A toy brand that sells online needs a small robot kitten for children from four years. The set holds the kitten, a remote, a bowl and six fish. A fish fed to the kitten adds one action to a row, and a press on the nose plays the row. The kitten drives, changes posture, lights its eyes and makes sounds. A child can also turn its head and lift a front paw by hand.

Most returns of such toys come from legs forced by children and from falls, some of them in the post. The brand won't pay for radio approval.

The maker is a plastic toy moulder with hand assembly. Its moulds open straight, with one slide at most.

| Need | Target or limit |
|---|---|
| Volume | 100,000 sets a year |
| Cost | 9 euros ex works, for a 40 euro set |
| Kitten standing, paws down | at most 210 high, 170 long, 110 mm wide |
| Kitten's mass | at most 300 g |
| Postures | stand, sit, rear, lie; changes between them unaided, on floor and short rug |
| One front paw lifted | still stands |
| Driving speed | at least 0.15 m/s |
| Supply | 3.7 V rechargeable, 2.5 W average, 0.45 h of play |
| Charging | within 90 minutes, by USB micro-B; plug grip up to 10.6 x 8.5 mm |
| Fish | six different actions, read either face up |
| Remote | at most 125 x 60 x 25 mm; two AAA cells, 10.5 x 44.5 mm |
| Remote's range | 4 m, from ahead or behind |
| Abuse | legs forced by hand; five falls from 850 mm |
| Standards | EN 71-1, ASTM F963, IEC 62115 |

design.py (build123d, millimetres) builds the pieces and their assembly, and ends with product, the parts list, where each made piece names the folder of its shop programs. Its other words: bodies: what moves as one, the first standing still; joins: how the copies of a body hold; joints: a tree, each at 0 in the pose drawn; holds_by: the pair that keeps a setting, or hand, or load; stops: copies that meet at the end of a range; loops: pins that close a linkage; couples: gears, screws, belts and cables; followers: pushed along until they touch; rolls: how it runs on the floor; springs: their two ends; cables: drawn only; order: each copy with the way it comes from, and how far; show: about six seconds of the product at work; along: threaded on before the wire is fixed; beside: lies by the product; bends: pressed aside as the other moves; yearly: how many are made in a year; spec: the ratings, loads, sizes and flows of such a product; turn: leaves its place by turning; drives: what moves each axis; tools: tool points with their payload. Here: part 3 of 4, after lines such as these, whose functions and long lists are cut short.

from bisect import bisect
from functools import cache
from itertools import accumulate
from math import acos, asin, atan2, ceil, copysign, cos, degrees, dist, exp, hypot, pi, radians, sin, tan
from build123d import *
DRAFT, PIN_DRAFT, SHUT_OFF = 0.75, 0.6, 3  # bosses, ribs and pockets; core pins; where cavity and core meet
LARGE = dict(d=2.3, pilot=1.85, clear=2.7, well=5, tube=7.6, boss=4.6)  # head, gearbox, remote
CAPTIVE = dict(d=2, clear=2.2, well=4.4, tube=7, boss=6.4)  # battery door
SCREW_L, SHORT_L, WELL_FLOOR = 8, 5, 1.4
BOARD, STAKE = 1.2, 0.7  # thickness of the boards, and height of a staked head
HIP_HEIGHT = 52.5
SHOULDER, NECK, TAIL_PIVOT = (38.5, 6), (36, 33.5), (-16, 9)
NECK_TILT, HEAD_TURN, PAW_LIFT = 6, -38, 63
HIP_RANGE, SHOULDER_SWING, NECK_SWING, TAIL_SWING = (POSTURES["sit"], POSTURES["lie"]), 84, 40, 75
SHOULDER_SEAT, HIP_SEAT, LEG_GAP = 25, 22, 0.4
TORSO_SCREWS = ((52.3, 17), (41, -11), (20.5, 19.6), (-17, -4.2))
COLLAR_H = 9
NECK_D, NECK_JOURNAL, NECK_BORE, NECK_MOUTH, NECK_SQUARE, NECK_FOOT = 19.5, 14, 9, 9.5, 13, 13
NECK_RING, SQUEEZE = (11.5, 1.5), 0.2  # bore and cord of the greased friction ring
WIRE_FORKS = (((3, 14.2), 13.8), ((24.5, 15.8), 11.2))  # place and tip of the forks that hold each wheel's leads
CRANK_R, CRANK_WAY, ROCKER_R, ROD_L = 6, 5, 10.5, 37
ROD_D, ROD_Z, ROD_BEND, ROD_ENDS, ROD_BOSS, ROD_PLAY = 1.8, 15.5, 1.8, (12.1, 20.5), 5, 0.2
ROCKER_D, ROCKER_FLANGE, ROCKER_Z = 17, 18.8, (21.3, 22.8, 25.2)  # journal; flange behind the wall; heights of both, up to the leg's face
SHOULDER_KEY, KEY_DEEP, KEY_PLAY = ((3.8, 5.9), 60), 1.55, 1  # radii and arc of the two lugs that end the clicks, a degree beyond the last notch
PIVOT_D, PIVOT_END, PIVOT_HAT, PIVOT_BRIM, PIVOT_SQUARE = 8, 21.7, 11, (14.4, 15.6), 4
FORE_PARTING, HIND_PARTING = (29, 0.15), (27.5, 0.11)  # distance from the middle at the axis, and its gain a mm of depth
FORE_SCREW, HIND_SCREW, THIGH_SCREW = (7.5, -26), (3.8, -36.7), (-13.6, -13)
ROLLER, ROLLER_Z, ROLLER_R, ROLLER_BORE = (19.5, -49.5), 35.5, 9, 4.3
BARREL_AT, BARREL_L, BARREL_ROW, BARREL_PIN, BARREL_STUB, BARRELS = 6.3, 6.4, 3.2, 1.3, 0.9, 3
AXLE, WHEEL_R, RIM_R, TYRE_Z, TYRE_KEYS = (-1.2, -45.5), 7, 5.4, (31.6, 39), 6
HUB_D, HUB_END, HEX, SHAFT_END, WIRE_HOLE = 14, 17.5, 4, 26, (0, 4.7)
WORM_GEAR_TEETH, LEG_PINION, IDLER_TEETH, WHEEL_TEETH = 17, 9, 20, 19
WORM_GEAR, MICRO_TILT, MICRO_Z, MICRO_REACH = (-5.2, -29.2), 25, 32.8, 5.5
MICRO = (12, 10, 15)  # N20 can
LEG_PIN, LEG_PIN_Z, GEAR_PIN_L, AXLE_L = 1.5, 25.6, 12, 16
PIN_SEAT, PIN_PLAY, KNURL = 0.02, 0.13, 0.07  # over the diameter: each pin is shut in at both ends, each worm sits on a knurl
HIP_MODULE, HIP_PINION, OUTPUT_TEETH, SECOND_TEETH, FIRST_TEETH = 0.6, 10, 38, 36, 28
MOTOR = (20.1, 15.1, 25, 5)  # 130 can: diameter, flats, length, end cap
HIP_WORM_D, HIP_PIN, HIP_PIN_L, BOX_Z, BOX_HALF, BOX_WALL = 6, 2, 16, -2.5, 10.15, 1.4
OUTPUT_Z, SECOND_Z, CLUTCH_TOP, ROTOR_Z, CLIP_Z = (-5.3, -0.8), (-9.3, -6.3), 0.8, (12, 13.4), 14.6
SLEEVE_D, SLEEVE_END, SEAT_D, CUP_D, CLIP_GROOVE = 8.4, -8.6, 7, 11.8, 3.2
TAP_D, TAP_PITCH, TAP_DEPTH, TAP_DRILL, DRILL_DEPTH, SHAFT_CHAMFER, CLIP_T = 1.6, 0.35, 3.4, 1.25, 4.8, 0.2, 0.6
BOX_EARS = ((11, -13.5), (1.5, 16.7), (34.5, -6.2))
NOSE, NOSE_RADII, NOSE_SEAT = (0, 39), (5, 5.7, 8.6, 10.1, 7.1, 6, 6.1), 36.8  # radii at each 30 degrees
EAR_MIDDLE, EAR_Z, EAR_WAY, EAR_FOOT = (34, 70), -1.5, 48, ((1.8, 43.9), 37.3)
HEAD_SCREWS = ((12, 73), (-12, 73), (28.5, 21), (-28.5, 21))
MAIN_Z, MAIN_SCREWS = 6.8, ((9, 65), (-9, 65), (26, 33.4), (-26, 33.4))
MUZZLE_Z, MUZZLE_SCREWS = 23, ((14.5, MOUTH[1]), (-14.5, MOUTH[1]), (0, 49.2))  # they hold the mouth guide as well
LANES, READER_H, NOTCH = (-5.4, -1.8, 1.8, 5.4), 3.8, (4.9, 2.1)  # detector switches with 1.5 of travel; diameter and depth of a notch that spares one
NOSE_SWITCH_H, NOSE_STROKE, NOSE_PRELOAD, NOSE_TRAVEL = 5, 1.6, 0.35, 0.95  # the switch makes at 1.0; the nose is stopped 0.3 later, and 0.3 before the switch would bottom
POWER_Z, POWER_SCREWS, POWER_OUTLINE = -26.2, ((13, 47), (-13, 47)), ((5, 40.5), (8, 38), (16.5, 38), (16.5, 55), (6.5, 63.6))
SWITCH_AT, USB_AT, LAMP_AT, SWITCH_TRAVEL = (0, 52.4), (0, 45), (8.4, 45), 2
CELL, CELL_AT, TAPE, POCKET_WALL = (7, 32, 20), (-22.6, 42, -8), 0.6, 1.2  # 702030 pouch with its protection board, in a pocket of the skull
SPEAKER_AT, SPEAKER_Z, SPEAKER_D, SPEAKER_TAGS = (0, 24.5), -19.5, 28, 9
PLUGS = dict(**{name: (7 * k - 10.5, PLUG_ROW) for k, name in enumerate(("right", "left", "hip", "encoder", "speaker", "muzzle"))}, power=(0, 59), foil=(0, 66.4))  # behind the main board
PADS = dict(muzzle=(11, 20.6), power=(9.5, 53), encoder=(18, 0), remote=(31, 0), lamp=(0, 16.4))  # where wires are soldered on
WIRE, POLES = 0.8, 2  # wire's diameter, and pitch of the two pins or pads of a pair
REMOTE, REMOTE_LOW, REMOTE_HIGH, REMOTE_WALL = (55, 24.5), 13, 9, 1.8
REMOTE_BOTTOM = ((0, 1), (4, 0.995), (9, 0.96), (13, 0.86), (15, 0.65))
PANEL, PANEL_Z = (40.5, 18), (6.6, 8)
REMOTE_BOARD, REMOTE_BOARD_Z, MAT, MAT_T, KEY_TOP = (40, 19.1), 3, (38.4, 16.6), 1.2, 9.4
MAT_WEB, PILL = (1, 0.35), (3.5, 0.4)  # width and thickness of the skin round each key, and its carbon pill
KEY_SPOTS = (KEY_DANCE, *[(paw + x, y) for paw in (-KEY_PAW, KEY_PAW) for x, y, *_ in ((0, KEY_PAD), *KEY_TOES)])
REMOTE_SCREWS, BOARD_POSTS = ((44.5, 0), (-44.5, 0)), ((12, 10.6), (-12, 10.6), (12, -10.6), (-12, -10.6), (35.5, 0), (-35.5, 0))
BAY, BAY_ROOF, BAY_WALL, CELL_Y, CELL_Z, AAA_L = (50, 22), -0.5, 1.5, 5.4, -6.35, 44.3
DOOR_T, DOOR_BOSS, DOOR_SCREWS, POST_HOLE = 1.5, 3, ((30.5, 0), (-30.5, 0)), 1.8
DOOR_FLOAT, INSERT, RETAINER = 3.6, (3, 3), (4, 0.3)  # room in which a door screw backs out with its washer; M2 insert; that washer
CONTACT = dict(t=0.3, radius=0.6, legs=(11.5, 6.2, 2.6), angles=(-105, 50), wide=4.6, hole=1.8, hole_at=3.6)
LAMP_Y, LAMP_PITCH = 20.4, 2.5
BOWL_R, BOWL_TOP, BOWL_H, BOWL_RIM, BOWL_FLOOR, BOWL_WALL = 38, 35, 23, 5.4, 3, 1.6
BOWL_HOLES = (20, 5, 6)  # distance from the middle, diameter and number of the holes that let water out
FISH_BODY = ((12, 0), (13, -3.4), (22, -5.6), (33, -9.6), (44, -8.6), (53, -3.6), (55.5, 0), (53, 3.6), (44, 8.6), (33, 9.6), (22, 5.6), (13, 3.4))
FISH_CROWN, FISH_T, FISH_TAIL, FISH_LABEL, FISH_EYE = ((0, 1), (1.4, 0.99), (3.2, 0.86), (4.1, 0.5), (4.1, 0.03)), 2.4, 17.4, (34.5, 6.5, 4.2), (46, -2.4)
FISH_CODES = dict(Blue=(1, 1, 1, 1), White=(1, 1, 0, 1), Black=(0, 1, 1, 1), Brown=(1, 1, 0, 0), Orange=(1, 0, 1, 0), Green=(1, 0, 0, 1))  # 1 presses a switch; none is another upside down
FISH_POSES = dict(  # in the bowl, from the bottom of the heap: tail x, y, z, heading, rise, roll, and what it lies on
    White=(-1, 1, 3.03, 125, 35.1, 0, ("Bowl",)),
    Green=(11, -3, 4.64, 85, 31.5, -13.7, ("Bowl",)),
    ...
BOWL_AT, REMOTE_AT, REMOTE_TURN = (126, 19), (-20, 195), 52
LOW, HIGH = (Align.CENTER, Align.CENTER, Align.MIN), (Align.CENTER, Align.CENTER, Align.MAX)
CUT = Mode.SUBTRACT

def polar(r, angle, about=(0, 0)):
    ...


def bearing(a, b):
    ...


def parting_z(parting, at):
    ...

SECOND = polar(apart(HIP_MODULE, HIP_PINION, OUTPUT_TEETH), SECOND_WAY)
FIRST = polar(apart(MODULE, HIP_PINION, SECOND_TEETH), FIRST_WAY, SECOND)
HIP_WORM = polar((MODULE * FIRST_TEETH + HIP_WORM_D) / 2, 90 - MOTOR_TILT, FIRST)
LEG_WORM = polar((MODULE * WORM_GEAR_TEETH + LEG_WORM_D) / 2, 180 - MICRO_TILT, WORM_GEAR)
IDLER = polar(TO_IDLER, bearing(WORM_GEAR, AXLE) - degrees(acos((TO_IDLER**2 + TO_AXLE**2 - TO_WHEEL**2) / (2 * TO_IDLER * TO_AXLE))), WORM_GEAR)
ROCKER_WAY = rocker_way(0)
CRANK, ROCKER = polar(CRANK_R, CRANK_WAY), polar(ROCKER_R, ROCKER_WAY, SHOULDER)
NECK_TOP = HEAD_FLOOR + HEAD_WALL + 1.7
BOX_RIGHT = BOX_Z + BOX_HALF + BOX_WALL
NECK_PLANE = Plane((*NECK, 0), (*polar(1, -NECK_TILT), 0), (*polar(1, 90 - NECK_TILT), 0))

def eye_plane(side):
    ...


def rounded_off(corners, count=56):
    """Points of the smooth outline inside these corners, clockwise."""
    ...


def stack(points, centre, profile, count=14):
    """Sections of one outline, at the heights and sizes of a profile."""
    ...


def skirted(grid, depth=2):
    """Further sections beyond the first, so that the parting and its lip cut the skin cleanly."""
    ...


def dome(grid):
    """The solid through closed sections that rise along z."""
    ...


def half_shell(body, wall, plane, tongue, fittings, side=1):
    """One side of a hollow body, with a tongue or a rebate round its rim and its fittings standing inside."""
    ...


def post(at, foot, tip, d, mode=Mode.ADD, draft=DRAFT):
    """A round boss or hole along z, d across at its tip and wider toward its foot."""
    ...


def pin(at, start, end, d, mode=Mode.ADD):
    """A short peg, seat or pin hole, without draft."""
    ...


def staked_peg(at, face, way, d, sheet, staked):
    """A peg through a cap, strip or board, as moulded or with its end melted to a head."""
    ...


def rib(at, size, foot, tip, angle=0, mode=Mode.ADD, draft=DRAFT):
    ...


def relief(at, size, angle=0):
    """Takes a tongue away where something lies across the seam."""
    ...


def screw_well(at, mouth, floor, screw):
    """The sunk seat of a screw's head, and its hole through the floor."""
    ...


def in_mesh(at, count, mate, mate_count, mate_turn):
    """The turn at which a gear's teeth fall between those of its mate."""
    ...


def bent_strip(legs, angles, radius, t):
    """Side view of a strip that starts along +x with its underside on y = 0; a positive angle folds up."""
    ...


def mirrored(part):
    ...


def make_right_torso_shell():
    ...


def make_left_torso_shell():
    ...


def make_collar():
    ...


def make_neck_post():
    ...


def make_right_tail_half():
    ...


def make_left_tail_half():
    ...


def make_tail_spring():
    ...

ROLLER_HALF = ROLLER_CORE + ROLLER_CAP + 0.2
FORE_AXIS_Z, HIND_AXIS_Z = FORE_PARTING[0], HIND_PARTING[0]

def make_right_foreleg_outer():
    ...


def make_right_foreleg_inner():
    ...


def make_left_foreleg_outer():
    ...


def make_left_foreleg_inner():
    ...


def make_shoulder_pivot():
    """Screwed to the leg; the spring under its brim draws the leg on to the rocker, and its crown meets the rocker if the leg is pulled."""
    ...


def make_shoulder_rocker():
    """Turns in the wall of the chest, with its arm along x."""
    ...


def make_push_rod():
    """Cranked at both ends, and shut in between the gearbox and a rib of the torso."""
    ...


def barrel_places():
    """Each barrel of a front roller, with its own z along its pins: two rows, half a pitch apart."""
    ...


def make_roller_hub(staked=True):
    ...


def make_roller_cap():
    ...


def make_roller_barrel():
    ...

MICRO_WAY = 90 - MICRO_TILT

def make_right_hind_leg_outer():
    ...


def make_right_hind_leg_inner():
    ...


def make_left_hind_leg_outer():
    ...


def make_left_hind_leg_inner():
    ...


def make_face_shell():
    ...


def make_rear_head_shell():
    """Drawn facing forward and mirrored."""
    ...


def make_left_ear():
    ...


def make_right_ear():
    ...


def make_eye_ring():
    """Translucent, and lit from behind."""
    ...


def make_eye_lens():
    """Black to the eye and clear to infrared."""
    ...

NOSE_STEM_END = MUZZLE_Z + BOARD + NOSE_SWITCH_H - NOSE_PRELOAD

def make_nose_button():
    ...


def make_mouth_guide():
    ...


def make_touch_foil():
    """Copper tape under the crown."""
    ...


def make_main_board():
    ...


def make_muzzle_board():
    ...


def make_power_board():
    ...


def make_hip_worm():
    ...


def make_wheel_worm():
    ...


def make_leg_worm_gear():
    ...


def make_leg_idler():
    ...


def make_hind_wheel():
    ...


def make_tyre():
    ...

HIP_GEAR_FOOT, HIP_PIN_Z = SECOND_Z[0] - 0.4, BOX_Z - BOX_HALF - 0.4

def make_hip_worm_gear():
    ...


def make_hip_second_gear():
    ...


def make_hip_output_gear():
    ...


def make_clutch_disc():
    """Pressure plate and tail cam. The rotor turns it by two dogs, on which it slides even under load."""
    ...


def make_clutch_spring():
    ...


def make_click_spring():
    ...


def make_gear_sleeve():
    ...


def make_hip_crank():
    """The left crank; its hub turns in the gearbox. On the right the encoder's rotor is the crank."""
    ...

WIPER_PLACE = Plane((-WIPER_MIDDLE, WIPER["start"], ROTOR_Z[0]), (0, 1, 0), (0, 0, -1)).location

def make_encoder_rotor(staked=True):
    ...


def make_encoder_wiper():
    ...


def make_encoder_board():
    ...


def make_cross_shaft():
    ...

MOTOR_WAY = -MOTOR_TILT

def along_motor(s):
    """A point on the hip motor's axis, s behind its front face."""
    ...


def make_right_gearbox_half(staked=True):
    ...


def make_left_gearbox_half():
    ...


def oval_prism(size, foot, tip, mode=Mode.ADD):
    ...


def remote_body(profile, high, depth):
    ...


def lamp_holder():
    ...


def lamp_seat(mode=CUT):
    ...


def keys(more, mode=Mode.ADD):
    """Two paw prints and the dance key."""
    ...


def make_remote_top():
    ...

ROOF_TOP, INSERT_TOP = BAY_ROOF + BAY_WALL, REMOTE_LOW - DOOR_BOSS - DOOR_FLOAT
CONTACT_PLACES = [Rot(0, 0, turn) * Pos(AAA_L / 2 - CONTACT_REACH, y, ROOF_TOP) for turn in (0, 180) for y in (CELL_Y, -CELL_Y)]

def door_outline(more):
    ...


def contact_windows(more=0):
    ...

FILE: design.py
def make_remote_bottom(staked=True):
    """Drawn upside down and mirrored."""
    door = REMOTE_LOW - DOOR_T
    with BuildPart() as fittings:
        rib((0, 0), (BAY[0] + 2 * BAY_WALL, BAY[1] + 2 * BAY_WALL), REMOTE_LOW, 0)
        for at in REMOTE_SCREWS:
            post(at, REMOTE_LOW, 0, LARGE["tube"])
        for at in DOOR_SCREWS:
            post(at, REMOTE_LOW, REMOTE_LOW - DOOR_BOSS - 1.4, CAPTIVE["tube"] + 2.8)
            post(at, REMOTE_LOW, INSERT_TOP - INSERT[1] - 2, CAPTIVE["boss"])
        with BuildSketch(Plane.XY.offset(door - 1.3)):
            door_outline(2.6)
        extrude(amount=DOOR_T + 1.3)
        for at in BOARD_POSTS[4:]:
            post(at, REMOTE_LOW, 0, 3.4)
        lamp_holder()
    with BuildPart() as shell:
        add(half_shell(lambda depth: remote_body(REMOTE_BOTTOM, REMOTE_LOW, depth), REMOTE_WALL, Plane.XY, True, fittings.part))
        with BuildPart():
            rib((0, 0), (BAY[0] + 2 * BAY_WALL, BAY[1] + 2 * BAY_WALL), -ROOF_TOP, 0)
            for at in BOARD_POSTS:
                pin(at, 0, -REMOTE_BOARD_Z, 3.2)
            for at in BOARD_POSTS[4:]:
                staked_peg(at, -REMOTE_BOARD_Z, -1, POST_HOLE - 0.1, BOARD, staked)
            for place in CONTACT_PLACES:
                staked_peg(tuple((place * Pos(CONTACT["hole_at"], 0)).position)[:2], -ROOF_TOP, -1, CONTACT["hole"] - 0.1, CONTACT["t"], staked)
        with BuildPart(mode=CUT):
            rib((0, 0), BAY, REMOTE_LOW, -BAY_ROOF)
            with BuildSketch(Plane.XY.offset(door)):
                door_outline(0.3)
            extrude(amount=DOOR_T + 1)
            for at in DOOR_SCREWS:
                pin(at, REMOTE_LOW, REMOTE_LOW - DOOR_BOSS, CAPTIVE["tube"] + 0.2)
                post(at, REMOTE_LOW, INSERT_TOP, RETAINER[0] + 0.3)
                post(at, INSERT_TOP, INSERT_TOP - INSERT[1] - 0.8, INSERT[0] - 0.08, draft=PIN_DRAFT)
        contact_windows()
        for at in REMOTE_SCREWS:
            screw_well(at, REMOTE_LOW + 1, 0, LARGE)
        lamp_seat()
        relief((0, LAMP_Y + 3), (3.6, 6))
    return mirrored(shell.part)


def make_battery_door():
    with BuildPart() as door:
        with BuildSketch():
            door_outline(0)
        extrude(amount=DOOR_T)
        for at in DOOR_SCREWS:
            pin(at, DOOR_T, DOOR_BOSS, CAPTIVE["tube"] - 0.1)
            screw_well(at, -1, DOOR_BOSS, CAPTIVE)
    return door.part


def make_remote_panel():
    with BuildPart() as panel:
        oval_prism(PANEL, *PANEL_Z)
        oval_prism(MAT, PANEL_Z[0], REMOTE_BOARD_Z + BOARD + MAT_T)  # rim that holds the mat down
        oval_prism((MAT[0] - 1.2, MAT[1] - 1.2), PANEL_Z[0], REMOTE_BOARD_Z, CUT)
        with BuildSketch(Plane.XY.offset(PANEL_Z[0])):
            keys(0.3)
        extrude(amount=3, mode=CUT)
    return panel.part


def make_key_mat():
    foot = REMOTE_BOARD_Z + BOARD
    with BuildPart() as mat:
        oval_prism(MAT, foot, foot + MAT_T)
        with BuildSketch(Plane.XY.offset(foot + MAT_T)):
            keys(0)
        extrude(amount=KEY_TOP - foot - MAT_T)
        fillet(mat.edges().group_by(Axis.Z)[-1], 0.6)
        with BuildSketch(Plane.XY.offset(foot)):
            keys(MAT_WEB[0])
        extrude(amount=MAT_T - MAT_WEB[1], mode=CUT)
        for at in BOARD_POSTS[4:]:  # stretched over the heads that hold the board
            pin(at, foot, foot + MAT_T, 1.5 * (POST_HOLE - 0.1) - 0.3, CUT)
    return mat.part


def make_remote_board():
    with BuildPart() as part:
        with BuildSketch():
            Ellipse(*REMOTE_BOARD)
            with Locations(*BOARD_POSTS[4:]):
                Circle(POST_HOLE / 2, mode=CUT)
        extrude(amount=BOARD)
    return part.part


def make_cell_contact():
    with BuildPart() as contact:
        add(Solid.extrude(Plane.XZ.offset(-CONTACT["wide"] / 2) * bent_strip(CONTACT["legs"], CONTACT["angles"], CONTACT["radius"], CONTACT["t"]), (0, -CONTACT["wide"], 0)))
        pin((CONTACT["hole_at"], 0), -0.5, 1, CONTACT["hole"], CUT)
    return contact.part


# ---------------------------------------------------------------- Bowl and fish

def make_bowl():
    inner, shoulder, w = BOWL_TOP - BOWL_RIM, BOWL_H - BOWL_RIM / 2, BOWL_WALL
    with BuildPart() as bowl:
        with BuildSketch(Plane.XZ):
            with BuildLine():
                for sunk_by in (0, w):
                    skirt = ThreePointArc((BOWL_R - sunk_by, 0), (BOWL_R - 1.2 - sunk_by, shoulder / 2), (BOWL_TOP - sunk_by, shoulder))
                    rim = ThreePointArc(skirt @ 1, (BOWL_TOP - BOWL_RIM / 2, BOWL_H - 0.4 - sunk_by), (inner + sunk_by, shoulder))
                    FilletPolyline(rim @ 1, (inner - 2 + sunk_by, BOWL_FLOOR - sunk_by), (0, BOWL_FLOOR - sunk_by), radius=3 + sunk_by)
                Line((BOWL_R, 0), (BOWL_R - w, 0))
                Line((0, BOWL_FLOOR), (0, BOWL_FLOOR - w))
            make_face()
        revolve(axis=Axis.Z)
        away, d, count = BOWL_HOLES
        for k in range(count):
            post(polar(away, 360 * k / count), BOWL_FLOOR + 0.5, BOWL_FLOOR - BOWL_WALL - 0.5, d, CUT)
    return bowl.part


@cache
def fish_blank():
    half = FISH_TAIL / 2
    with BuildPart() as fins:
        with BuildSketch():
            with BuildLine():
                Line((0, 0), (0, half - 0.8))
                ThreePointArc((0, half - 0.8), (0.3, half - 0.2), (1, half))
                Spline((1, half), (7, half - 1.7), (14, 3.2), (20, 3), tangents=((1, 0), (1, 0)))
                Line((20, 3), (20, 0))
                mirror(about=Plane.XZ)
            make_face()
            with Locations(Location((35, -8), 4)):
                Ellipse(9, 3.6)  # back fin
            with Locations(Location((33.5, 8.6), -20)):
                Ellipse(4.5, 2.3)  # belly fin
        extrude(amount=FISH_T)
    with BuildPart() as fish:
        add(fins.part)
        add(dome(skirted(stack(rounded_off(FISH_BODY, 48), (FISH_LABEL[0], 0), FISH_CROWN, 26), 0.5)).split(Plane.XY))
        with BuildSketch(Plane.XY.offset(FISH_CROWN[-1][0] - 0.5)):
            with Locations((FISH_LABEL[0], 0)):
                Ellipse(*FISH_LABEL[1:])
        extrude(amount=1, mode=CUT)
        with Locations((*FISH_EYE, FISH_T + 0.1)):
            Sphere(1.9)
    return fish.part


def make_fish(code):
    """A notch in the tail spares the reader's switch in that lane."""
    with BuildPart() as fish:
        add(fish_blank())
        for y, presses in zip(LANES, code):
            if not presses:
                pin((NOTCH[1] - NOTCH[0] / 2, y), -1, FISH_T + 1, NOTCH[0], CUT)
    return fish.part

# ---------------------------------------------------------------- Bought parts

def make_screw(d, length, head, high, point):
    with BuildPart() as screw:
        with BuildSketch(Plane.XZ):
            with BuildLine():
                Polyline((head / 3, high), (0, high), (0, -length), (d * (0.1 if point > 0.3 else 0.38), -length), (d / 2, point - length), (d / 2, 0), (head / 2, 0), (head / 2, 0.45 * high))
                TangentArc((head / 2, 0.45 * high), (head / 3, high), tangent=(0, 1))
            make_face()
        revolve(axis=Axis.Z)
        with Locations((0, 0, high), Location((0, 0, high), (0, 0, 90))):
            Box(0.55 * head, 0.12 * head, high, mode=CUT)
    return screw.part


def make_pin(d, length):
    with BuildPart() as dowel:
        Cylinder(d / 2, length, align=LOW)
        chamfer(dowel.edges().filter_by(GeomType.CIRCLE), d / 10)
    return dowel.part


def make_o_ring(bore, cord):
    with BuildPart() as ring:
        Torus((bore + cord) / 2, cord / 2)
    return ring.part


def make_bush(outer, bore, length):
    with BuildPart() as bush:
        Cylinder(outer / 2, length, align=HIGH)
        Hole(bore / 2)
    return bush.part


def make_e_clip():
    with BuildPart() as clip:
        with BuildSketch():
            Circle(3.5)
            Circle(CLIP_GROOVE / 2, mode=CUT)
            Polygon((0, 0), (1.1, -1.15), (4, -2.3), (4, 2.3), (1.1, 1.15), align=None, mode=CUT)
        extrude(amount=CLIP_T)
    return clip.part


def make_motor_can(size, cap, boss, shaft):
    """A flat-sided can behind z = 0, with its plastic end cap and two tags."""
    wide, flats, length = size[:3]
    with BuildPart() as can:
        for top, long, less in ((0, length - cap, 0), (cap - length, cap, 1 if cap else 0))[:2 if cap else 1]:
            with BuildSketch(Plane.XY.offset(top)):
                Circle((wide - less) / 2)
                Rectangle(wide + 1, flats - less, mode=Mode.INTERSECT)
            extrude(amount=-long)
        pin((0, 0), 0, boss[1], boss[0])
        pin((0, 0), -length, -length - boss[1], boss[0])
        with Locations((-wide / 3, 0, -length), (wide / 3, 0, -length)):
            Box(0.4, wide / 10, wide / 8, align=HIGH)
        pin((0, 0), -2.6, boss[1], shaft + 0.04, CUT)
    return can.part


def make_motor_shaft(d, reach):
    with BuildPart() as shaft:
        pin((0, 0), -2.5, reach, d)
        chamfer(shaft.edges().group_by(Axis.Z)[-1], d / 10)
        with BuildSketch(Plane.XY.offset(reach - 0.6)):  # straight knurl
            Polygon(*[polar((d + KNURL) / 2 if k % 2 else 0.46 * d, 15 * k) for k in range(24)], align=None)
        extrude(amount=-3.5)
    return shaft.part


def make_cell():
    with BuildPart() as cell:
        Box(*CELL)
        fillet(cell.edges(), 1.5)
    return cell.part


def make_foam_tape():
    with BuildPart() as tape:
        Box(TAPE, CELL[1] - 8, CELL[2] - 10)
    return tape.part


def make_grommet():
    """Grips the four pairs of wires where they leave the neck, and takes their pull; it goes over them by its slit."""
    with BuildPart() as grommet:
        pin((0, 0), 0, 1, NECK_MOUTH + 2.5)
        pin((0, 0), -2.5, 0, NECK_MOUTH + 0.3)
        with BuildSketch():
            RectangleRounded(4.9, 1.8, 0.4)
            Rectangle(0.2, NECK_MOUTH, align=(Align.CENTER, Align.MIN))
        extrude(amount=3, both=True, mode=CUT)
    return grommet.part


def make_speaker():
    r = SPEAKER_D / 2
    with BuildPart() as speaker:
        with BuildSketch(Plane.XZ):
            Polygon((0, -5), (6.75, -5), (6.75, -3.1), (11.4, -3.1), (11.7, -1.1), (r, -1.1), (r, 0), (r - 2, 0), (r - 2, -0.5), (4.9, -1.8), (0, -0.8), align=None)
        revolve(axis=Axis.Z)
        with Locations((0, -SPEAKER_TAGS, -3.1)):
            Box(5, 3.6, 0.6, align=HIGH)
    return speaker.part


def make_nose_switch():
    with BuildPart() as body:
        Box(6, 6, 3.5, align=LOW)
        pin((0, 0), 0.9, 3.5, 3.7, CUT)
        with GridLocations(7.4, 4.5, 2, 2):
            Box(1.6, 0.7, 0.3, align=LOW)
    return body.part


def make_nose_switch_plunger():
    with BuildPart() as plunger:
        pin((0, 0), 0.9 + NOSE_STROKE - NOSE_PRELOAD, NOSE_SWITCH_H - NOSE_PRELOAD, 3.5)
    return plunger.part


def make_power_switch():
    with BuildPart() as body:
        Box(8.6, 4.4, 4.5, align=LOW)
        with Locations((0, 0, 4.5)):
            Box(2 + SWITCH_TRAVEL, 1.7, 2, mode=CUT)
        with Locations((0, 2.8)), GridLocations(2.5, 0, 3, 1):
            Box(0.6, 1.6, 0.3, align=LOW)
    return body.part


def make_power_switch_lever():
    with BuildPart() as lever:
        with Locations((-SWITCH_TRAVEL / 2, 0, 3.55)):
            Box(2, 1.5, 4.95, align=LOW)
    return lever.part


def make_infrared_lamp():
    with BuildPart() as lamp:
        pin((0, 0), 0, 1, 3.8)
        pin((0, 0), 1, 5.2, 3)
        fillet(lamp.edges().sort_by(Axis.Z)[-1], 1.4)
        reach = LAMP_Y - PADS["lamp"][1]
        for x in (-LAMP_PITCH / 2, LAMP_PITCH / 2):  # its legs are cranked onto the board's pads
            with BuildSketch(Plane.YZ.offset(x)):
                Polygon((0.25, 0), (-0.25, 0), (-0.25, 1.5 - reach), (-REMOTE_BOARD_Z, 1.5 - reach), (-REMOTE_BOARD_Z, -0.8 - reach),
                        (0.5 - REMOTE_BOARD_Z, -0.8 - reach), (0.5 - REMOTE_BOARD_Z, 1 - reach), (0.25, 1 - reach), align=None)
            extrude(amount=0.25, both=True)
    return lamp.part


def make_key_pill():
    with BuildPart() as pill:
        Cylinder(PILL[0] / 2, PILL[1], align=HIGH)
    return pill.part


def make_aaa_cell():
    with BuildPart() as cell:
        pin((0, 0), 0, AAA_L - 1.2, 10.3)
        chamfer(cell.edges().filter_by(GeomType.CIRCLE), 0.4)
        pin((0, 0), 0, AAA_L, 3.7)
    return cell.part


# ---------------------------------------------------------------- Places

FLIP = Rot(180, 0, 0)
SIDE = Pos(0, 0, HIP_HEIGHT) * Rot(90, 0, 0)
HANDS = {"right": Location(), "left": FLIP}  # the left side takes the same parts, turned over
FORE = {"right": SIDE * Pos(*SHOULDER), "left": SIDE * Location((*SHOULDER, 0), (0, 0, PAW_LIFT))}
TAIL_AT, COLLAR_AT = SIDE * Pos(*TAIL_PIVOT), SIDE * NECK_PLANE.location
POST_AT = COLLAR_AT * Rot(0, 0, HEAD_TURN)
HEAD = POST_AT * Plane.YZ.location
POWER_BOARD_AT = HEAD * Location((0, 0, POWER_Z), (0, 180, 0))
SWITCH_PLACE, NOSE_SWITCH_PLACE = POWER_BOARD_AT * Pos(*SWITCH_AT, BOARD), HEAD * Pos(*NOSE, MUZZLE_Z + BOARD)
EYES = [HEAD * eye_plane(side).location for side in (1, -1)]
HANDSET = Location((*REMOTE_AT, REMOTE_LOW), (0, 0, REMOTE_TURN))
FISH_AT = {colour: Pos(*BOWL_AT) * Pos(*pose[:3]) * Rot(0, 0, pose[3]) * Rot(0, -pose[4], 0) * Rot(pose[5], 0, 0) for colour, pose in FISH_POSES.items()}


def both(at, z=0, turn=0, frames=None):
    """The right and the left place of a part that lies across the kitten."""
    return [(frames[hand] if frames else SIDE) * Location((*at, 0), (0, 0, turn)) * HANDS[hand] * Pos(0, 0, z) for hand in HANDS]


def heads(frame, spots, z, way=1):
    """Screws whose heads bear at z and whose tips point along way."""
    return [frame * Location((*at, z), (90 + 90 * way, 0, 0)) for at in spots]


def on_axis(at, z, way, turn):
    """A motor or worm whose shaft points along way; at turn 0 its x points to the worm gear."""
    return SIDE * Plane((*at, z), (*polar(1, way + 90), 0), (*polar(1, way), 0)).location * Rot(0, 0, turn)


SECOND_TURN = in_mesh(SECOND, HIP_PINION, (0, 0), OUTPUT_TEETH, 0)
FIRST_TURN = in_mesh(FIRST, HIP_PINION, SECOND, SECOND_TEETH, SECOND_TURN)
WORM_GEAR_TURN = bearing(WORM_GEAR, LEG_WORM)
IDLER_TURN = in_mesh(IDLER, IDLER_TEETH, WORM_GEAR, LEG_PINION, WORM_GEAR_TURN)
WHEEL_TURN = in_mesh(AXLE, WHEEL_TEETH, IDLER, IDLER_TEETH, IDLER_TURN)
HIP_MOTOR_AT = on_axis(along_motor(0), BOX_Z, MOTOR_WAY + 180, 90)
HIP_WORM_AT = on_axis(along_motor(0), BOX_Z, MOTOR_WAY + 180, FIRST_TEETH * (bearing(FIRST, HIP_WORM) - FIRST_TURN))
MICROS = [on_axis(polar(MICRO_REACH, MICRO_WAY, LEG_WORM), z, MICRO_WAY + 180, 0) for z in (MICRO_Z, -MICRO_Z)]
ROLLERS = [place * HANDS[hand] * Rot(0, 0, spin) for place, hand, spin in zip(both(ROLLER, ROLLER_Z, 0, FORE), HANDS, (180 / BARRELS, 0))]
BARREL_PLACES = [roller * place for roller in ROLLERS for place in barrel_places()]
ROCKERS, RODS = both(SHOULDER, 0, ROCKER_WAY), both(CRANK, 0, bearing(CRANK, ROCKER))
CLIPS = both((0, 0), CLIP_Z + 0.05)
LEG_PINS = [both(at, LEG_PIN_Z)[k] for k in (0, 1) for at in (WORM_GEAR, IDLER)]
FORE_SCREWS = [place[k] for k in (0, 1) for place in (
    both((0, 0), FORE_AXIS_Z + WELL_FLOOR, 0, FORE),
    [p * FLIP for p in both(FORE_SCREW, parting_z(FORE_PARTING, FORE_SCREW) - WELL_FLOOR, 0, FORE)],
    [p * FLIP for p in both(ROLLER, ROLLER_Z - ROLLER_HALF - WELL_FLOOR, 0, FORE)])]
HIND_SCREWS, THIGH_SCREWS = ([p * FLIP for p in both(at, parting_z(HIND_PARTING, at) - WELL_FLOOR)] for at in (HIND_SCREW, THIGH_SCREW))
AAA_CELLS = [HANDSET * Rot(0, 0, turn) * Location((-AAA_L / 2, CELL_Y, CELL_Z), (0, 90, 0)) for turn in (0, 180)]

if __name__ == "__main__":
    small_screw, short_screw, large_screw = make_screw(1.7, SCREW_L, 3.2, 1.4, 1.36), make_screw(1.7, SHORT_L, 3.2, 1.4, 1.36), make_screw(2.3, SCREW_L, 4.4, 1.9, 1.84)
    hip_screw, hip_pin, gear_pin, axle = make_screw(TAP_D, SHORT_L, 3.2, 1.3, 0.19), make_pin(HIP_PIN, HIP_PIN_L), make_pin(LEG_PIN, GEAR_PIN_L), make_pin(LEG_PIN, AXLE_L)
    pivot, rocker, click_spring, push_rod, clip = make_shoulder_pivot(), make_shoulder_rocker(), make_click_spring(), make_push_rod(), make_e_clip()
    door_screw, insert, retainer = make_screw(CAPTIVE["d"], SCREW_L, 4, 1.6, 0.24), make_bush(INSERT[0], CAPTIVE["d"], INSERT[1]), make_bush(RETAINER[0], CAPTIVE["d"] - 0.06, RETAINER[1])
    roller_hub, roller_cap, barrel = make_roller_hub(), make_roller_cap(), make_roller_barrel()
    micro, micro_shaft, wheel_worm = make_motor_can(MICRO, 0, (4, 0.7), 1), make_motor_shaft(1, 7.5), make_wheel_worm()
    worm_gear, idler, wheel, tyre = make_leg_worm_gear(), make_leg_idler(), make_hind_wheel(), make_tyre()
    eye_ring, eye_lens, contact, aaa_cell, pill = make_eye_ring(), make_eye_lens(), make_cell_contact(), make_aaa_cell(), make_key_pill()
    assembly = Compound(children=[
        SIDE * make_right_torso_shell(),  # Right torso shell-1
        SIDE * make_left_torso_shell(),  # Left torso shell-1
        *[place * small_screw for place in heads(SIDE, TORSO_SCREWS, -WELL_FLOOR)],  # Torso screw
        COLLAR_AT * make_collar(),  # Collar-1
        POST_AT * make_neck_post(),  # Neck post-1
        COLLAR_AT * Pos(0, 0, -(NECK_FOOT + COLLAR_H) / 2) * make_o_ring(*NECK_RING),  # Neck friction ring-1
        POST_AT * Pos(0, 0, NECK_TOP) * make_grommet(),  # Cable grommet-1
        TAIL_AT * make_right_tail_half(),  # Right tail half-1
        TAIL_AT * make_left_tail_half(),  # Left tail half-1
        TAIL_AT * make_tail_spring(),  # Tail spring-1
        FORE["right"] * make_right_foreleg_outer(),  # Right foreleg outer shell-1
        FORE["right"] * make_right_foreleg_inner(),  # Right foreleg inner shell-1
        FORE["left"] * make_left_foreleg_outer(),  # Left foreleg outer shell-1
        FORE["left"] * make_left_foreleg_inner(),  # Left foreleg inner shell-1
        *[place * pivot for place in (FORE["right"], FORE["left"] * Rot(0, 180, 0))],  # Shoulder pivot
        *[place * rocker for place in ROCKERS],  # Shoulder rocker
        *[place * click_spring for place in both(SHOULDER, PIVOT_BRIM[1])],  # Click spring
        *[place * push_rod for place in RODS],  # Push rod
        *[place * small_screw for place in FORE_SCREWS],  # Foreleg screw
        *[place * roller_hub for place in ROLLERS],  # Roller hub
        *[place * side * roller_cap for place in ROLLERS for side in (Location(), FLIP)],  # Roller cap
        *[place * barrel for place in BARREL_PLACES],  # Roller barrel
        SIDE * make_right_hind_leg_outer(),  # Right hind leg outer shell-1
        SIDE * make_right_hind_leg_inner(),  # Right hind leg inner shell-1
        SIDE * make_left_hind_leg_outer(),  # Left hind leg outer shell-1
        SIDE * make_left_hind_leg_inner(),  # Left hind leg inner shell-1
        *[place * small_screw for place in HIND_SCREWS],  # Hind leg screw
        *[place * short_screw for place in THIGH_SCREWS],  # Thigh screw
        *[place * hip_screw for place in both((0, 0), HIND_AXIS_Z + WELL_FLOOR)],  # Hip screw
        *[place * micro for place in MICROS],  # Wheel motor
        *[place * micro_shaft for place in MICROS],  # Wheel motor shaft
        *[place * wheel_worm for place in MICROS],  # Wheel worm
        *[place * worm_gear for place in both(WORM_GEAR, 0, WORM_GEAR_TURN)],  # Leg worm gear
        *[place * idler for place in both(IDLER, 0, IDLER_TURN)],  # Leg idler
        *[place * gear_pin for place in LEG_PINS],  # Leg gear pin
        *[place * wheel for place in both(AXLE, 0, WHEEL_TURN)],  # Hind wheel
        *[place * tyre for place in both(AXLE, 0, WHEEL_TURN)],  # Tyre
        *[place * axle for place in both(AXLE, LEG_PIN_Z)],  # Wheel axle
        SIDE * make_left_gearbox_half(),  # Left gearbox half-1
        SIDE * make_right_gearbox_half(),  # Right gearbox half-1
        *[place * large_screw for place in heads(SIDE, BOX_EARS, BOX_Z - 2)],  # Gearbox screw
        HIP_MOTOR_AT * make_motor_can(MOTOR, MOTOR[3], (6.1, 1.6), 2),  # Hip motor-1
        HIP_MOTOR_AT * make_motor_shaft(2, 9),  # Hip motor shaft-1
        HIP_WORM_AT * make_hip_worm(),  # Hip worm-1
        SIDE * Location((*FIRST, 0), (0, 0, FIRST_TURN)) * make_hip_worm_gear(),  # Hip worm gear-1
        SIDE * Location((*SECOND, 0), (0, 0, SECOND_TURN)) * make_hip_second_gear(),  # Hip second gear-1
        *[SIDE * Pos(*at, HIP_PIN_Z) * hip_pin for at in (FIRST, SECOND)],  # Hip gear pin
        SIDE * make_hip_output_gear(),  # Hip output gear-1
        SIDE * make_cross_shaft(),  # Cross shaft-1
        SIDE * make_gear_sleeve(),  # Gear sleeve-1
        SIDE * make_hip_crank(),  # Hip crank-1
        SIDE * make_clutch_disc(),  # Clutch disc-1
        SIDE * Pos(0, 0, CLUTCH_TOP) * make_clutch_spring(),  # Clutch spring-1
        SIDE * make_encoder_rotor(),  # Encoder rotor-1
        SIDE * WIPER_PLACE * make_encoder_wiper(),  # Encoder wiper-1
        SIDE * Pos(0, 0, BOX_RIGHT) * make_encoder_board(),  # Encoder board-1
        *[place * clip for place in CLIPS],  # Shaft clip
        HEAD * make_face_shell(),  # Face shell-1
        HEAD * make_rear_head_shell(),  # Rear head shell-1
        *[place * large_screw for place in heads(HEAD, HEAD_SCREWS, -WELL_FLOOR)],  # Head screw
        HEAD * Pos(0, 0, EAR_Z) * make_left_ear(),  # Left ear-1
        HEAD * Pos(0, 0, EAR_Z) * make_right_ear(),  # Right ear-1
        *[place * eye_ring for place in EYES],  # Eye ring
        *[place * eye_lens for place in EYES],  # Eye lens
        HEAD * make_nose_button(),  # Nose button-1
        HEAD * make_mouth_guide(),  # Mouth guide-1
        HEAD * make_touch_foil(),  # Touch foil-1
        HEAD * Pos(0, 0, MAIN_Z) * make_main_board(),  # Main board-1
        HEAD * Pos(0, 0, MUZZLE_Z) * make_muzzle_board(),  # Muzzle board-1
        *[place * large_screw for place in heads(HEAD, MAIN_SCREWS, MAIN_Z) + heads(HEAD, MUZZLE_SCREWS, MUZZLE_Z)],  # Board screw
        NOSE_SWITCH_PLACE * make_nose_switch(),  # Nose switch-1
        NOSE_SWITCH_PLACE * make_nose_switch_plunger(),  # Nose switch plunger-1
        POWER_BOARD_AT * make_power_board(),  # Power board-1
        *[place * short_screw for place in heads(HEAD, POWER_SCREWS, POWER_Z, -1)],  # Power board screw
        SWITCH_PLACE * make_power_switch(),  # Power switch-1
        SWITCH_PLACE * make_power_switch_lever(),  # Power switch lever-1
        HEAD * Pos(*SPEAKER_AT, SPEAKER_Z) * FLIP * make_speaker(),  # Speaker-1
        HEAD * Pos(*CELL_AT) * Pos((CELL[0] + TAPE) / 2, 0, -1.5) * make_foam_tape(),  # Foam tape-1
        HEAD * Pos(*CELL_AT) * make_cell(),  # Lithium cell-1
        HANDSET * make_remote_bottom(),  # Remote bottom shell-1
        HANDSET * make_remote_top(),  # Remote top shell-1
        *[place * large_screw for place in heads(HANDSET, REMOTE_SCREWS, -WELL_FLOOR)],  # Remote screw
        HANDSET * make_remote_panel(),  # Remote panel-1
        HANDSET * make_key_mat(),  # Key mat-1
        *[HANDSET * Pos(*at, REMOTE_BOARD_Z + BOARD + MAT_T - MAT_WEB[1]) * pill for at in KEY_SPOTS],  # Key pill
        HANDSET * Pos(0, 0, REMOTE_BOARD_Z) * make_remote_board(),  # Remote board-1
        HANDSET * Location((0, LAMP_Y, 0), (-90, 0, 0)) * make_infrared_lamp(),  # Infrared lamp-1
        *[HANDSET * place * contact for place in CONTACT_PLACES],  # Cell contact
        *[place * aaa_cell for place in AAA_CELLS],  # AAA cell
        HANDSET * Pos(0, 0, -REMOTE_LOW) * make_battery_door(),  # Battery door-1
        *[place * door_screw for place in heads(HANDSET, DOOR_SCREWS, DOOR_BOSS - WELL_FLOOR - REMOTE_LOW)],  # Door screw
        *[place * retainer for place in heads(HANDSET, DOOR_SCREWS, -INSERT_TOP - RETAINER[1] - 0.2)],  # Door screw retainer
        *[place * insert for place in heads(HANDSET, DOOR_SCREWS, -INSERT_TOP)],  # Door insert
        Pos(*BOWL_AT) * make_bowl(),  # Bowl-1
        FISH_AT["White"] * make_fish(FISH_CODES["White"]),  # White fish-1
        FISH_AT["Green"] * make_fish(FISH_CODES["Green"]),  # Green fish-1
        FISH_AT["Blue"] * make_fish(FISH_CODES["Blue"]),  # Blue fish-1
        FISH_AT["Black"] * make_fish(FISH_CODES["Black"]),  # Black fish-1
        FISH_AT["Orange"] * make_fish(FISH_CODES["Orange"]),  # Orange fish-1
        FISH_AT["Brown"] * make_fish(FISH_CODES["Brown"]),  # Brown fish-1
    ])


# ---------------------------------------------------------------- Product

ORANGE, WHITE = "#f5820d plastic", "#f0f0f0 plastic"
FISH_COLOURS = dict(White=WHITE, Black="#262d38 plastic", Blue="#14aae6 plastic", Brown="#b84d1b plastic", Orange=ORANGE, Green="#a9cf2c plastic")
ACROSS, TO_RIGHT, UP, DOWN = [0, 1, 0], [0, -1, 0], [0, 0, 1], [0, 0, -1]


def spot(frame, *at):
    return [round(v, 3) for v in (frame * Pos(*at)).position]


def way(frame, *along):
    return [round(v, 5) for v in (frame * Pos(*along)).position - frame.position]


def copies(name, *numbers):
    return [f"{name}-{n}" for n in numbers]


def one(*names):
    return [f"{name}-1" for name in names]


def made(material, finish, *names, **more):
    return {name: {"folder": name.lower().replace(" shell", "" if "leg" in name else " shell").replace(" ", "_"), "material": material, "finish": finish, **more} for name in names}


def bought(sold_as, *names, **more):
    return {name: {"bought": sold_as, **more} for name in names}


def hinge(name, on, moves, frame, axis=ACROSS, **more):
    return {"name": name, "type": "hinge", "on": on, "moves": moves, "at": spot(frame, 0, 0, 0), "axis": axis, **more}


def put(names, source=None, travel=40, **more):
    return {"put": names, **({"from": source, "travel": travel} if source else {}), **more}


def group(name, *steps):
    return {"group": name, "steps": list(steps)}


def pair(*route, colours=("red", "black"), d=WIRE):
    """Wires side by side; each stop is a body, a frame, a point, and the step from it to the first wire."""
    return [{"d": d, "finish": f"{colour} plastic", "through": [[body, spot(frame, *(Vector(at) + Vector(half) * (1 - 2 * k / (len(colours) - 1))))] for body, frame, at, half in route]} for k, colour in enumerate(colours)]


def wires_to(plug, half=POLES / 2):
    """Up behind the main board and into one of its plugs."""
    x, y = PLUGS[plug]
    return [("head", HEAD, at, (half, 0, 0)) for at in ((0.88 * x, y - 4, -6.5), (x, y, -2.5), (x, y, MAIN_Z))]


def through_neck(lane):
    """Up through the neck post, where each pair has its own lane."""
    x, half = 1.3 * (lane - 1.5), (0, WIRE * 0.55, 0)
    return [("torso", COLLAR_AT, (x, 0, -NECK_FOOT - 0.5), half), ("torso", COLLAR_AT, (x, 0, -6), half), ("head", POST_AT, (x, 0, 5), half), ("head", POST_AT, (x, 0, 12), half)]


def wheel_wires(k):
    """Through the hub, in a loop that takes up the hips' swing, and along both forks, which keep them off crank and rod."""
    z, tags = 1 - 2 * k, MICRO[0] / 3
    leg = [("hind legs", MICROS[k], (0, 0, -MICRO[2] - 1.2), (-tags, 0, 0)), ("hind legs", SIDE, (-0.4, -2, z * 31), (-5.4, 0, 0)), ("hind legs", SIDE, (0, 3.6, z * 28.5), (-3.6, 0, 0)),
           *[("hind legs", SIDE, (*WIRE_HOLE, z * depth), (-WIRE * 0.52, 0, 0)) for depth in (25, 22, 18)], ("hind legs", SIDE, (-0.6, 5.4, z * 16.4), (-WIRE * 0.52, 0, 0))]
    rump, chest = ([(x + along, y, tip + 1.2) for along in (-1.5, 1.5)] for (x, y), tip in WIRE_FORKS)
    beside_box = [(-5, 9, 15.4), (-3, 13.4, 15), *rump, (9, 14, 13.4), (13.5, 13, 12.4), (17, 14.2, 12.4), *chest, (29, 17, 9.5), (32, 17, 4)]
    return leg + [("torso", SIDE, (x, y, z * depth), (0, 0, WIRE * 0.55)) for x, y, depth in beside_box]


def foreleg_steps(hand, k):
    side, out, name = hand.capitalize(), (TO_RIGHT, ACROSS)[k], f"{hand} foreleg"
    inward, barrels = (ACROSS, TO_RIGHT)[k], range(2 * BARRELS * k + 1, 2 * BARRELS * (k + 1) + 1)
    return [group(f"{hand} roller", put(copies("Roller hub", k + 1)),
                  put(copies("Roller barrel", *barrels[:BARRELS]), TO_RIGHT), put(copies("Roller cap", 2 * k + 1), TO_RIGHT),
                  put(copies("Roller barrel", *barrels[BARRELS:]), ACROSS), put(copies("Roller cap", 2 * k + 2), ACROSS)),
            group(name, put(one(f"{side} foreleg outer shell")), put([f"@{hand} roller"], inward), put(one(f"{side} foreleg inner shell"), inward), put(copies("Foreleg screw", 3 * k + 2, 3 * k + 3), inward)),
            group(f"{hand} side", put(one(f"{side} torso shell")), put(copies("Shoulder rocker", k + 1), inward), put([f"@{name}"], out), put(copies("Click spring", k + 1), inward),
                  put(copies("Shoulder pivot", k + 1), inward), put(copies("Foreleg screw", 3 * k + 1), out),
                  put([f"@{hand} hind leg"], out))]  # its plug goes through the hip's bore first, and its leads are pressed into the forks


def hind_leg_steps(hand, k):
    side, out, n = hand.capitalize(), (TO_RIGHT, ACROSS)[k], k + 1
    return [group(f"{hand} wheel", put(copies("Hind wheel", n)), put(copies("Tyre", n), out)),
            group(f"{hand} hind leg", put(one(f"{side} hind leg inner shell")), put([*copies("Leg gear pin", 2 * n - 1, 2 * n), f"Wheel axle-{n}"], out), put(copies("Leg idler", n), out),
                  put([f"@{hand} wheel"], out), put(copies("Leg worm gear", n), out), put([f"Wheel motor-{n}", f"Wheel motor shaft-{n}", f"Wheel worm-{n}"], out), put(one(f"{side} hind leg outer shell"), out),
                  put([f"Hind leg screw-{n}", f"Thigh screw-{n}"], (ACROSS, TO_RIGHT)[k]))]


AHEAD, BEHIND = way(HEAD, 0, 0, 1), way(HEAD, 0, 0, -1)
WHEEL_SEATS, PILLS = both(AXLE, MICRO_Z), copies("Key pill", *range(1, len(KEY_SPOTS) + 1))
NECK_LIMITS = [-NECK_SWING - HEAD_TURN, NECK_SWING - HEAD_TURN]
SHOULDER_LIMITS = {hand: [lift - SHOULDER_SWING - KEY_PLAY, lift + KEY_PLAY] for hand, lift in zip(HANDS, (0, PAW_LIFT))}
CLICKING = {hand: [f"{hand.capitalize()} foreleg inner shell-1", f"Shoulder rocker-{n}"] for n, hand in enumerate(HANDS, 1)}
CLICK_ROOM = {hand: round(out * (ROCKER_Z[1] - PIVOT_END), 2) for hand, out in zip(HANDS, (-1, 1))}  # a leg rides outward over each ridge

product = {
    "name": "Remote-controlled robot kitten toy with remote, bowl and six fish",
    "yearly": 100000,
    "pieces": {
        **made("ABS", ORANGE, "Right torso shell", "Left torso shell", "Face shell", "Rear head shell", "Bowl",
               *[f"{side} {leg} {half} shell" for side in ("Right", "Left") for leg in ("foreleg", "hind leg") for half in ("outer", "inner")]),
        **made("PVC", ORANGE, "Left ear", "Right ear", inside=WHITE),
        **made("PVC", WHITE, "Right tail half", "Left tail half"),
        **made("ABS", WHITE, "Collar", "Nose button", "Mouth guide", "Roller cap", "Remote top shell", "Battery door"),
        **made("ABS", WHITE, "Remote bottom shell", set=True),
        **made("ABS", "#dcdde0 plastic", "Remote panel", "Left gearbox half"),
        **made("ABS", "#dcdde0 plastic", "Right gearbox half", set=True),
        **made("acetal (POM)", ORANGE, "Neck post"),
        **made("acetal (POM)", WHITE, "Shoulder pivot", "Roller barrel", "Hip second gear", "Leg idler", "Clutch disc", "Gear sleeve", "Hip crank", "Shoulder rocker"),
        **made("acetal (POM)", WHITE, "Encoder rotor", set=True),
        **made("PA6", "#e8e2d0 plastic", "Hip worm gear", "Hip output gear", "Leg worm gear", "Hind wheel"),
        **made("PA6", WHITE, "Roller hub", set=True),
        **made("TPE", "black rubber", "Tyre"),
        **made("silicone", "#f5820d rubber", "Key mat"),
        **made("PC", "#14a5dc plastic", "Eye ring"),
        **made("PC", "#101114 plastic", "Eye lens"),
        **{f"{colour} fish": {"folder": f"{colour.lower()}_fish", "material": "ABS", "finish": finish} for colour, finish in FISH_COLOURS.items()},
        **made("free-cutting steel 11SMnPb30", "blackened steel", "Cross shaft", threads=[{"male": False, "d": TAP_D, "pitch": TAP_PITCH, "from": [0, 0, end * SHAFT_END], "to": [0, 0, end * (SHAFT_END - TAP_DEPTH)]} for end in (1, -1)]),
        **made("stainless steel 304", "steel", "Clutch spring", "Click spring", "Push rod"),
        **made("stainless spring steel 301", "steel", "Tail spring", flexible=True),
        **made("phosphor bronze", "bronze", "Encoder wiper", flexible=True),
        **made("phosphor bronze", "nickel", "Cell contact", flexible=True),
        **made("FR4", "green plastic", "Main board", "Muzzle board", "Power board", "Encoder board", "Remote board"),
        **bought("TAPPING 1.7x8", "Torso screw", "Foreleg screw", "Hind leg screw"),
        **bought("TAPPING 1.7x5", "Power board screw", "Thigh screw"),
        **bought("TAPPING 2.3x8", "Gearbox screw", "Head screw", "Board screw", "Remote screw"),
        **bought("ISO7045 M1.6x5", "Hip screw"),  # ordered with a nylon locking patch
        **bought("ISO2338 1.5x12", "Leg gear pin"),
        **bought("ISO2338 1.5x16", "Wheel axle"),
        **bought("ISO2338 2x16", "Hip gear pin"),
        **bought("DIN6799 3.2", "Shaft clip"),
        **bought("ORING 11.5x1.5", "Neck friction ring"),
        **bought("ISO7045 M2x8", "Door screw"),
        **bought("INSERT M2x3", "Door insert"),
        **bought("nylon retaining washer for captive screws M2, 4 x 0.3", "Door screw retainer", material="PA6", finish="white plastic", grams=0.004),
        **bought("split rubber cable grommet for a 9.5 hole", "Cable grommet", material="rubber", finish="black rubber", grams=0.3),
        **bought("CELL AAA", "AAA cell"),
        **bought("conductive carbon pill for keypads, 3.5 x 0.4", "Key pill", material="silicone", finish="black rubber", grams=0.005),
        **bought("infrared LED 3 mm, 940 nm, with cranked leads", "Infrared lamp", material="PC", finish="#30303c plastic", grams=0.12),
        **bought("small brushed DC motor 130, 3.7 V, 13000 rpm, with acetal worm of module 0.5 on its knurled shaft and varistor ring for suppression", "Hip motor", material="steel", finish="zinc steel", grams=16.6),
        **bought("small brushed DC motor 130, 3.7 V, 13000 rpm, with acetal worm of module 0.5 on its knurled shaft and varistor ring for suppression", "Hip motor shaft", material="steel", finish="steel", grams=0.3),
        **bought("small brushed DC motor 130, 3.7 V, 13000 rpm, with acetal worm of module 0.5 on its knurled shaft and varistor ring for suppression", "Hip worm", material="acetal (POM)", finish=WHITE, grams=0.25),
        **bought("small brushed DC motor N20, 3.7 V, 12000 rpm, with acetal worm of module 0.5 on its knurled shaft and varistor ring for suppression", "Wheel motor", material="steel", finish="zinc steel", grams=5),
        **bought("small brushed DC motor N20, 3.7 V, 12000 rpm, with acetal worm of module 0.5 on its knurled shaft and varistor ring for suppression", "Wheel motor shaft", material="steel", finish="steel", grams=0.06),
        **bought("small brushed DC motor N20, 3.7 V, 12000 rpm, with acetal worm of module 0.5 on its knurled shaft and varistor ring for suppression", "Wheel worm", material="acetal (POM)", finish=WHITE, grams=0.08),
        **bought("high-rate lithium polymer cell 702030, 3.7 V, 350 mAh, 15 C, with thermistor, JST XH plug and 4 A protection board, potted together with the cell's tabs", "Lithium cell", material="aluminium", finish="aluminium", grams=9),
        **bought("double-sided foam tape 0.6", "Foam tape", material="foam", finish="white plastic", grams=0.03),
        **bought("self-adhesive copper foil tape 12 wide", "Touch foil", material="copper", finish="copper", grams=0.1, flexible=True),
        **bought("mylar loudspeaker 28 mm, 8 ohm, 0.5 W", "Speaker", material="steel", finish="black plastic", grams=5.4),
        **bought("surface-mount silicone-dome tactile switch 6 x 6, 5 mm high, 1.6 mm travel, 1.6 N", "Nose switch", material="PA6", finish="black plastic", grams=0.25),
        **bought("surface-mount silicone-dome tactile switch 6 x 6, 5 mm high, 1.6 mm travel, 1.6 N", "Nose switch plunger", material="PA6", finish="black plastic", grams=0.06),
        **bought("surface-mount slide switch SPDT, 2 mm travel, 4 mm lever", "Power switch", material="steel", finish="nickel", grams=0.37),
        **bought("surface-mount slide switch SPDT, 2 mm travel, 4 mm lever", "Power switch lever", material="PA6", finish="black plastic", grams=0.04),
    },

    "bodies": {
        "torso": one("Right torso shell", "Left torso shell"),
        "head": [*one("Face shell", "Rear head shell", "Neck post", "Neck friction ring", "Cable grommet", "Left ear", "Right ear", "Mouth guide", "Touch foil", "Main board", "Muzzle board", "Power board", "Nose switch", "Power switch", "Speaker", "Foam tape", "Lithium cell"),
                 *copies("Eye ring", 1, 2), *copies("Eye lens", 1, 2), *copies("Head screw", *range(1, 5)), *copies("Board screw", *range(1, 8)), *copies("Power board screw", 1, 2)],
        "nose": one("Nose button"),
        "nose plunger": one("Nose switch plunger"),
        "switch lever": one("Power switch lever"),
        "tail": one("Right tail half", "Left tail half"),
        "hind legs": [*one("Cross shaft", "Hip output gear", "Gear sleeve", "Hip crank", "Clutch disc", "Clutch spring", "Encoder rotor", "Encoder wiper", *[f"{side} hind leg {half} shell" for side in ("Right", "Left") for half in ("outer", "inner")]),
                      *[copy for name in ("Shaft clip", "Hip screw", "Hind leg screw", "Thigh screw", "Wheel motor", "Wheel axle") for copy in copies(name, 1, 2)], *copies("Leg gear pin", 1, 2, 3, 4)],
        "hip second gear": one("Hip second gear"),
        "hip worm gear": one("Hip worm gear"),
        "hip worm": one("Hip worm", "Hip motor shaft"),
        **{f"{hand} {body}": members for n, hand in enumerate(HANDS, 1) for body, members in {
            "foreleg": [*one(*[f"{hand.capitalize()} foreleg {half} shell" for half in ("outer", "inner")]), f"Shoulder pivot-{n}", *copies("Foreleg screw", 3 * n - 2, 3 * n - 1, 3 * n)],
            "rocker": [f"Shoulder rocker-{n}", f"Click spring-{n}"],
            "rod": [f"Push rod-{n}"],
            "roller": [f"Roller hub-{n}", *copies("Roller cap", 2 * n - 1, 2 * n)],
            "wheel": [f"Hind wheel-{n}", f"Tyre-{n}"],
            "idler": [f"Leg idler-{n}"],
            "worm gear": [f"Leg worm gear-{n}"],
            "worm": [f"Wheel worm-{n}", f"Wheel motor shaft-{n}"]}.items()},
        **{f"barrel {n}": copies("Roller barrel", n) for n in range(1, len(BARREL_PLACES) + 1)},
    },
    "joins": [
        *[[f"{a}-{n}", f"{b}-{n}", "press"] for n in (1, 2) for a, b in (("Wheel worm", "Wheel motor shaft"), ("Tyre", "Hind wheel"))],
        *[[f"Roller cap-{n}", f"Roller hub-{(n + 1) // 2}", "stake"] for n in range(1, 5)],
        [*one("Hip worm", "Hip motor shaft"), "press"],
        [*one("Encoder board", "Right gearbox half"), "stake"],
        [*one("Encoder wiper", "Encoder rotor"), "stake"],
        *[[f"Cell contact-{n}", "Remote bottom shell-1", "stake"] for n in range(1, 5)],
        *[[f"Shaft clip-{n}", "Cross shaft-1", "snap"] for n in (1, 2)],
        *[[*one(a, b), "glue"] for a, b in (("Left tail half", "Right tail half"), ("Touch foil", "Rear head shell"), ("Speaker", "Rear head shell"), ("Foam tape", "Rear head shell"), ("Lithium cell", "Foam tape"),
                                             ("Left ear", "Rear head shell"), ("Right ear", "Rear head shell"), ("Remote panel", "Remote top shell"))],
        *[join for n in (1, 2) for join in ([f"Eye ring-{n}", "Face shell-1", "glue"], [f"Eye lens-{n}", f"Eye ring-{n}", "glue"])],
        [*one("Cable grommet", "Neck post"), "press"],
        *[join for n in (1, 2) for join in ([f"Door insert-{n}", "Remote bottom shell-1", "press"], [f"Door screw retainer-{n}", f"Door screw-{n}", "press"])],  # the inserts are set hot
        [*one("Infrared lamp", "Remote board"), "solder"],
        [*one("Remote board", "Remote bottom shell"), "stake"],
        [*one("Key mat", "Remote bottom shell"), "press"],  # stretched over two staked heads, and shut in under the panel's rim
        *[[copy, "Key mat-1", "glue"] for copy in PILLS],  # they are vulcanised on in the mat's mould
        [*one("Remote top shell", "Remote bottom shell"), "rests"],  # two screws hold it down
        *[[f"AAA cell-{n}", "Battery door-1", "rests"] for n in (1, 2)],  # each is sprung between its contacts, and shut in by the door
        [*one("Nose switch", "Muzzle board"), "solder"],
        [*one("Power switch", "Power board"), "solder"],
        *[[*one(f"{colour} fish", under), "rests"] for colour, pose in FISH_POSES.items() for under in pose[-1]],
    ],
    "joints": [
        hinge("hip", "torso", "hind legs", SIDE, range=list(HIP_RANGE)),  # each leg's lug meets the torso 5 degrees beyond
        hinge("neck", "torso", "head", COLLAR_AT, way(COLLAR_AT, 0, 0, 1), range=NECK_LIMITS, holds_by=one("Neck friction ring", "Right torso shell")),
        hinge("tail", "torso", "tail", TAIL_AT, range=[-TAIL_SWING, 0]),
        *[joint for k, hand in enumerate(HANDS) for joint in (
            hinge(f"{hand} rocker", "torso", f"{hand} rocker", ROCKERS[k] * Pos(0, 0, SHOULDER_SEAT)),
            hinge(f"{hand} rod", "hind legs", f"{hand} rod", RODS[k] * Pos(0, 0, ROD_ENDS[0] + 1)),
            hinge(f"{hand} shoulder", f"{hand} rocker", f"{hand} foreleg", ROCKERS[k] * Pos(0, 0, SHOULDER_SEAT), type="turn-slide", range={"turn": SHOULDER_LIMITS[hand], "slide": sorted((0, CLICK_ROOM[hand]))}, holds_by=CLICKING[hand]),
            hinge(f"{hand} roller", f"{hand} foreleg", f"{hand} roller", ROLLERS[k]),
            hinge(f"{hand} wheel", "hind legs", f"{hand} wheel", WHEEL_SEATS[k]),
            hinge(f"{hand} idler", "hind legs", f"{hand} idler", both(IDLER, MICRO_Z)[k]),
            hinge(f"{hand} worm gear", "hind legs", f"{hand} worm gear", both(WORM_GEAR, MICRO_Z)[k]),
            hinge(f"{hand} worm", "hind legs", f"{hand} worm", MICROS[k], way(MICROS[k], 0, 0, 1)))],
        hinge("hip second gear", "torso", "hip second gear", SIDE * Pos(*SECOND, BOX_Z)),
        hinge("hip worm gear", "torso", "hip worm gear", SIDE * Pos(*FIRST, BOX_Z)),
        hinge("hip worm", "torso", "hip worm", HIP_MOTOR_AT, way(HIP_MOTOR_AT, 0, 0, 1)),
        *[hinge(f"barrel {n + 1}", f"{list(HANDS)[n // (2 * BARRELS)]} roller", f"barrel {n + 1}", place, way(place, 0, 0, 1)) for n, place in enumerate(BARREL_PLACES)],
        {"name": "nose", "type": "slide", "on": "head", "moves": "nose", "at": spot(HEAD, *NOSE, NOSE_SEAT), "axis": BEHIND, "range": [0, NOSE_TRAVEL], "holds_by": "hand"},  # the switch pushes it back
        {"name": "nose plunger", "type": "slide", "on": "head", "moves": "nose plunger", "at": spot(HEAD, *NOSE, NOSE_STEM_END), "axis": BEHIND, "range": [0, NOSE_TRAVEL], "holds_by": one("Nose switch plunger", "Nose switch")},
        {"name": "power switch", "type": "slide", "on": "head", "moves": "switch lever", "at": spot(SWITCH_PLACE, 0, 0, 4), "axis": way(SWITCH_PLACE, 1, 0, 0), "range": [0, SWITCH_TRAVEL], "holds_by": one("Power switch lever", "Power switch")},
    ],
    "stops": [
        *[{"joint": "neck", "at": end, "between": one("Neck post", "Collar")} for end in NECK_LIMITS],
        *[{"joint": "tail", "at": end, "between": one("Right tail half", "Right torso shell")} for end in (-TAIL_SWING, 0)],
        *[{"joint": f"{hand} shoulder.turn", "at": end, "between": CLICKING[hand]} for hand in HANDS for end in SHOULDER_LIMITS[hand]],
        {"joint": "nose", "at": NOSE_TRAVEL, "between": one("Nose button", "Mouth guide")},
    ],
    "loops": [{"between": [f"{hand} rod", f"{hand} rocker"], "at": spot(rod, ROD_L, 0, ROD_ENDS[1] - 1), "axis": ACROSS} for hand, rod in zip(HANDS, RODS)],
    "followers": [{"joint": "nose plunger", "between": one("Nose switch plunger", "Nose button"), "toward": -1},
                  {"joint": "tail", "between": one("Right tail half", "Clutch disc"), "toward": 1},
                  *[{"joint": f"{hand} shoulder.slide", "between": CLICKING[hand], "toward": toward} for hand, toward in zip(HANDS, (1, -1))]],
    "couples": [
        {"follows": "hip second gear", "drive": "hip", "ratio": -OUTPUT_TEETH / HIP_PINION, "between": one("Hip second gear", "Hip output gear")},
        {"follows": "hip worm gear", "drive": "hip second gear", "ratio": -SECOND_TEETH / HIP_PINION, "between": one("Hip worm gear", "Hip second gear")},
        {"follows": "hip worm", "drive": "hip worm gear", "ratio": FIRST_TEETH, "between": one("Hip worm", "Hip worm gear")},
        *[couple for n, hand in enumerate(HANDS, 1) for couple in (
            {"follows": f"{hand} idler", "drive": f"{hand} wheel", "ratio": -WHEEL_TEETH / IDLER_TEETH, "between": [f"Leg idler-{n}", f"Hind wheel-{n}"]},
            {"follows": f"{hand} worm gear", "drive": f"{hand} idler", "ratio": -IDLER_TEETH / LEG_PINION, "between": [f"Leg worm gear-{n}", f"Leg idler-{n}"]},
            {"follows": f"{hand} worm", "drive": f"{hand} worm gear", "ratio": WORM_GEAR_TEETH, "between": [f"Wheel worm-{n}", f"Leg worm gear-{n}"]})],
    ],
    "drives": [
        {"joint": "hip", "by": one("Hip motor", "Hip motor shaft"), "rated": 0.15, "peak": 0.3, "speed": 150},  # it swings forelegs and tail as well; the clutch sets the peak
        *[{"joint": f"{hand} wheel", "by": [f"Wheel motor-{n}", f"Wheel motor shaft-{n}"], "rated": 0.005, "peak": 0.015, "speed": 1500} for n, hand in enumerate(HANDS, 1)],
    ],
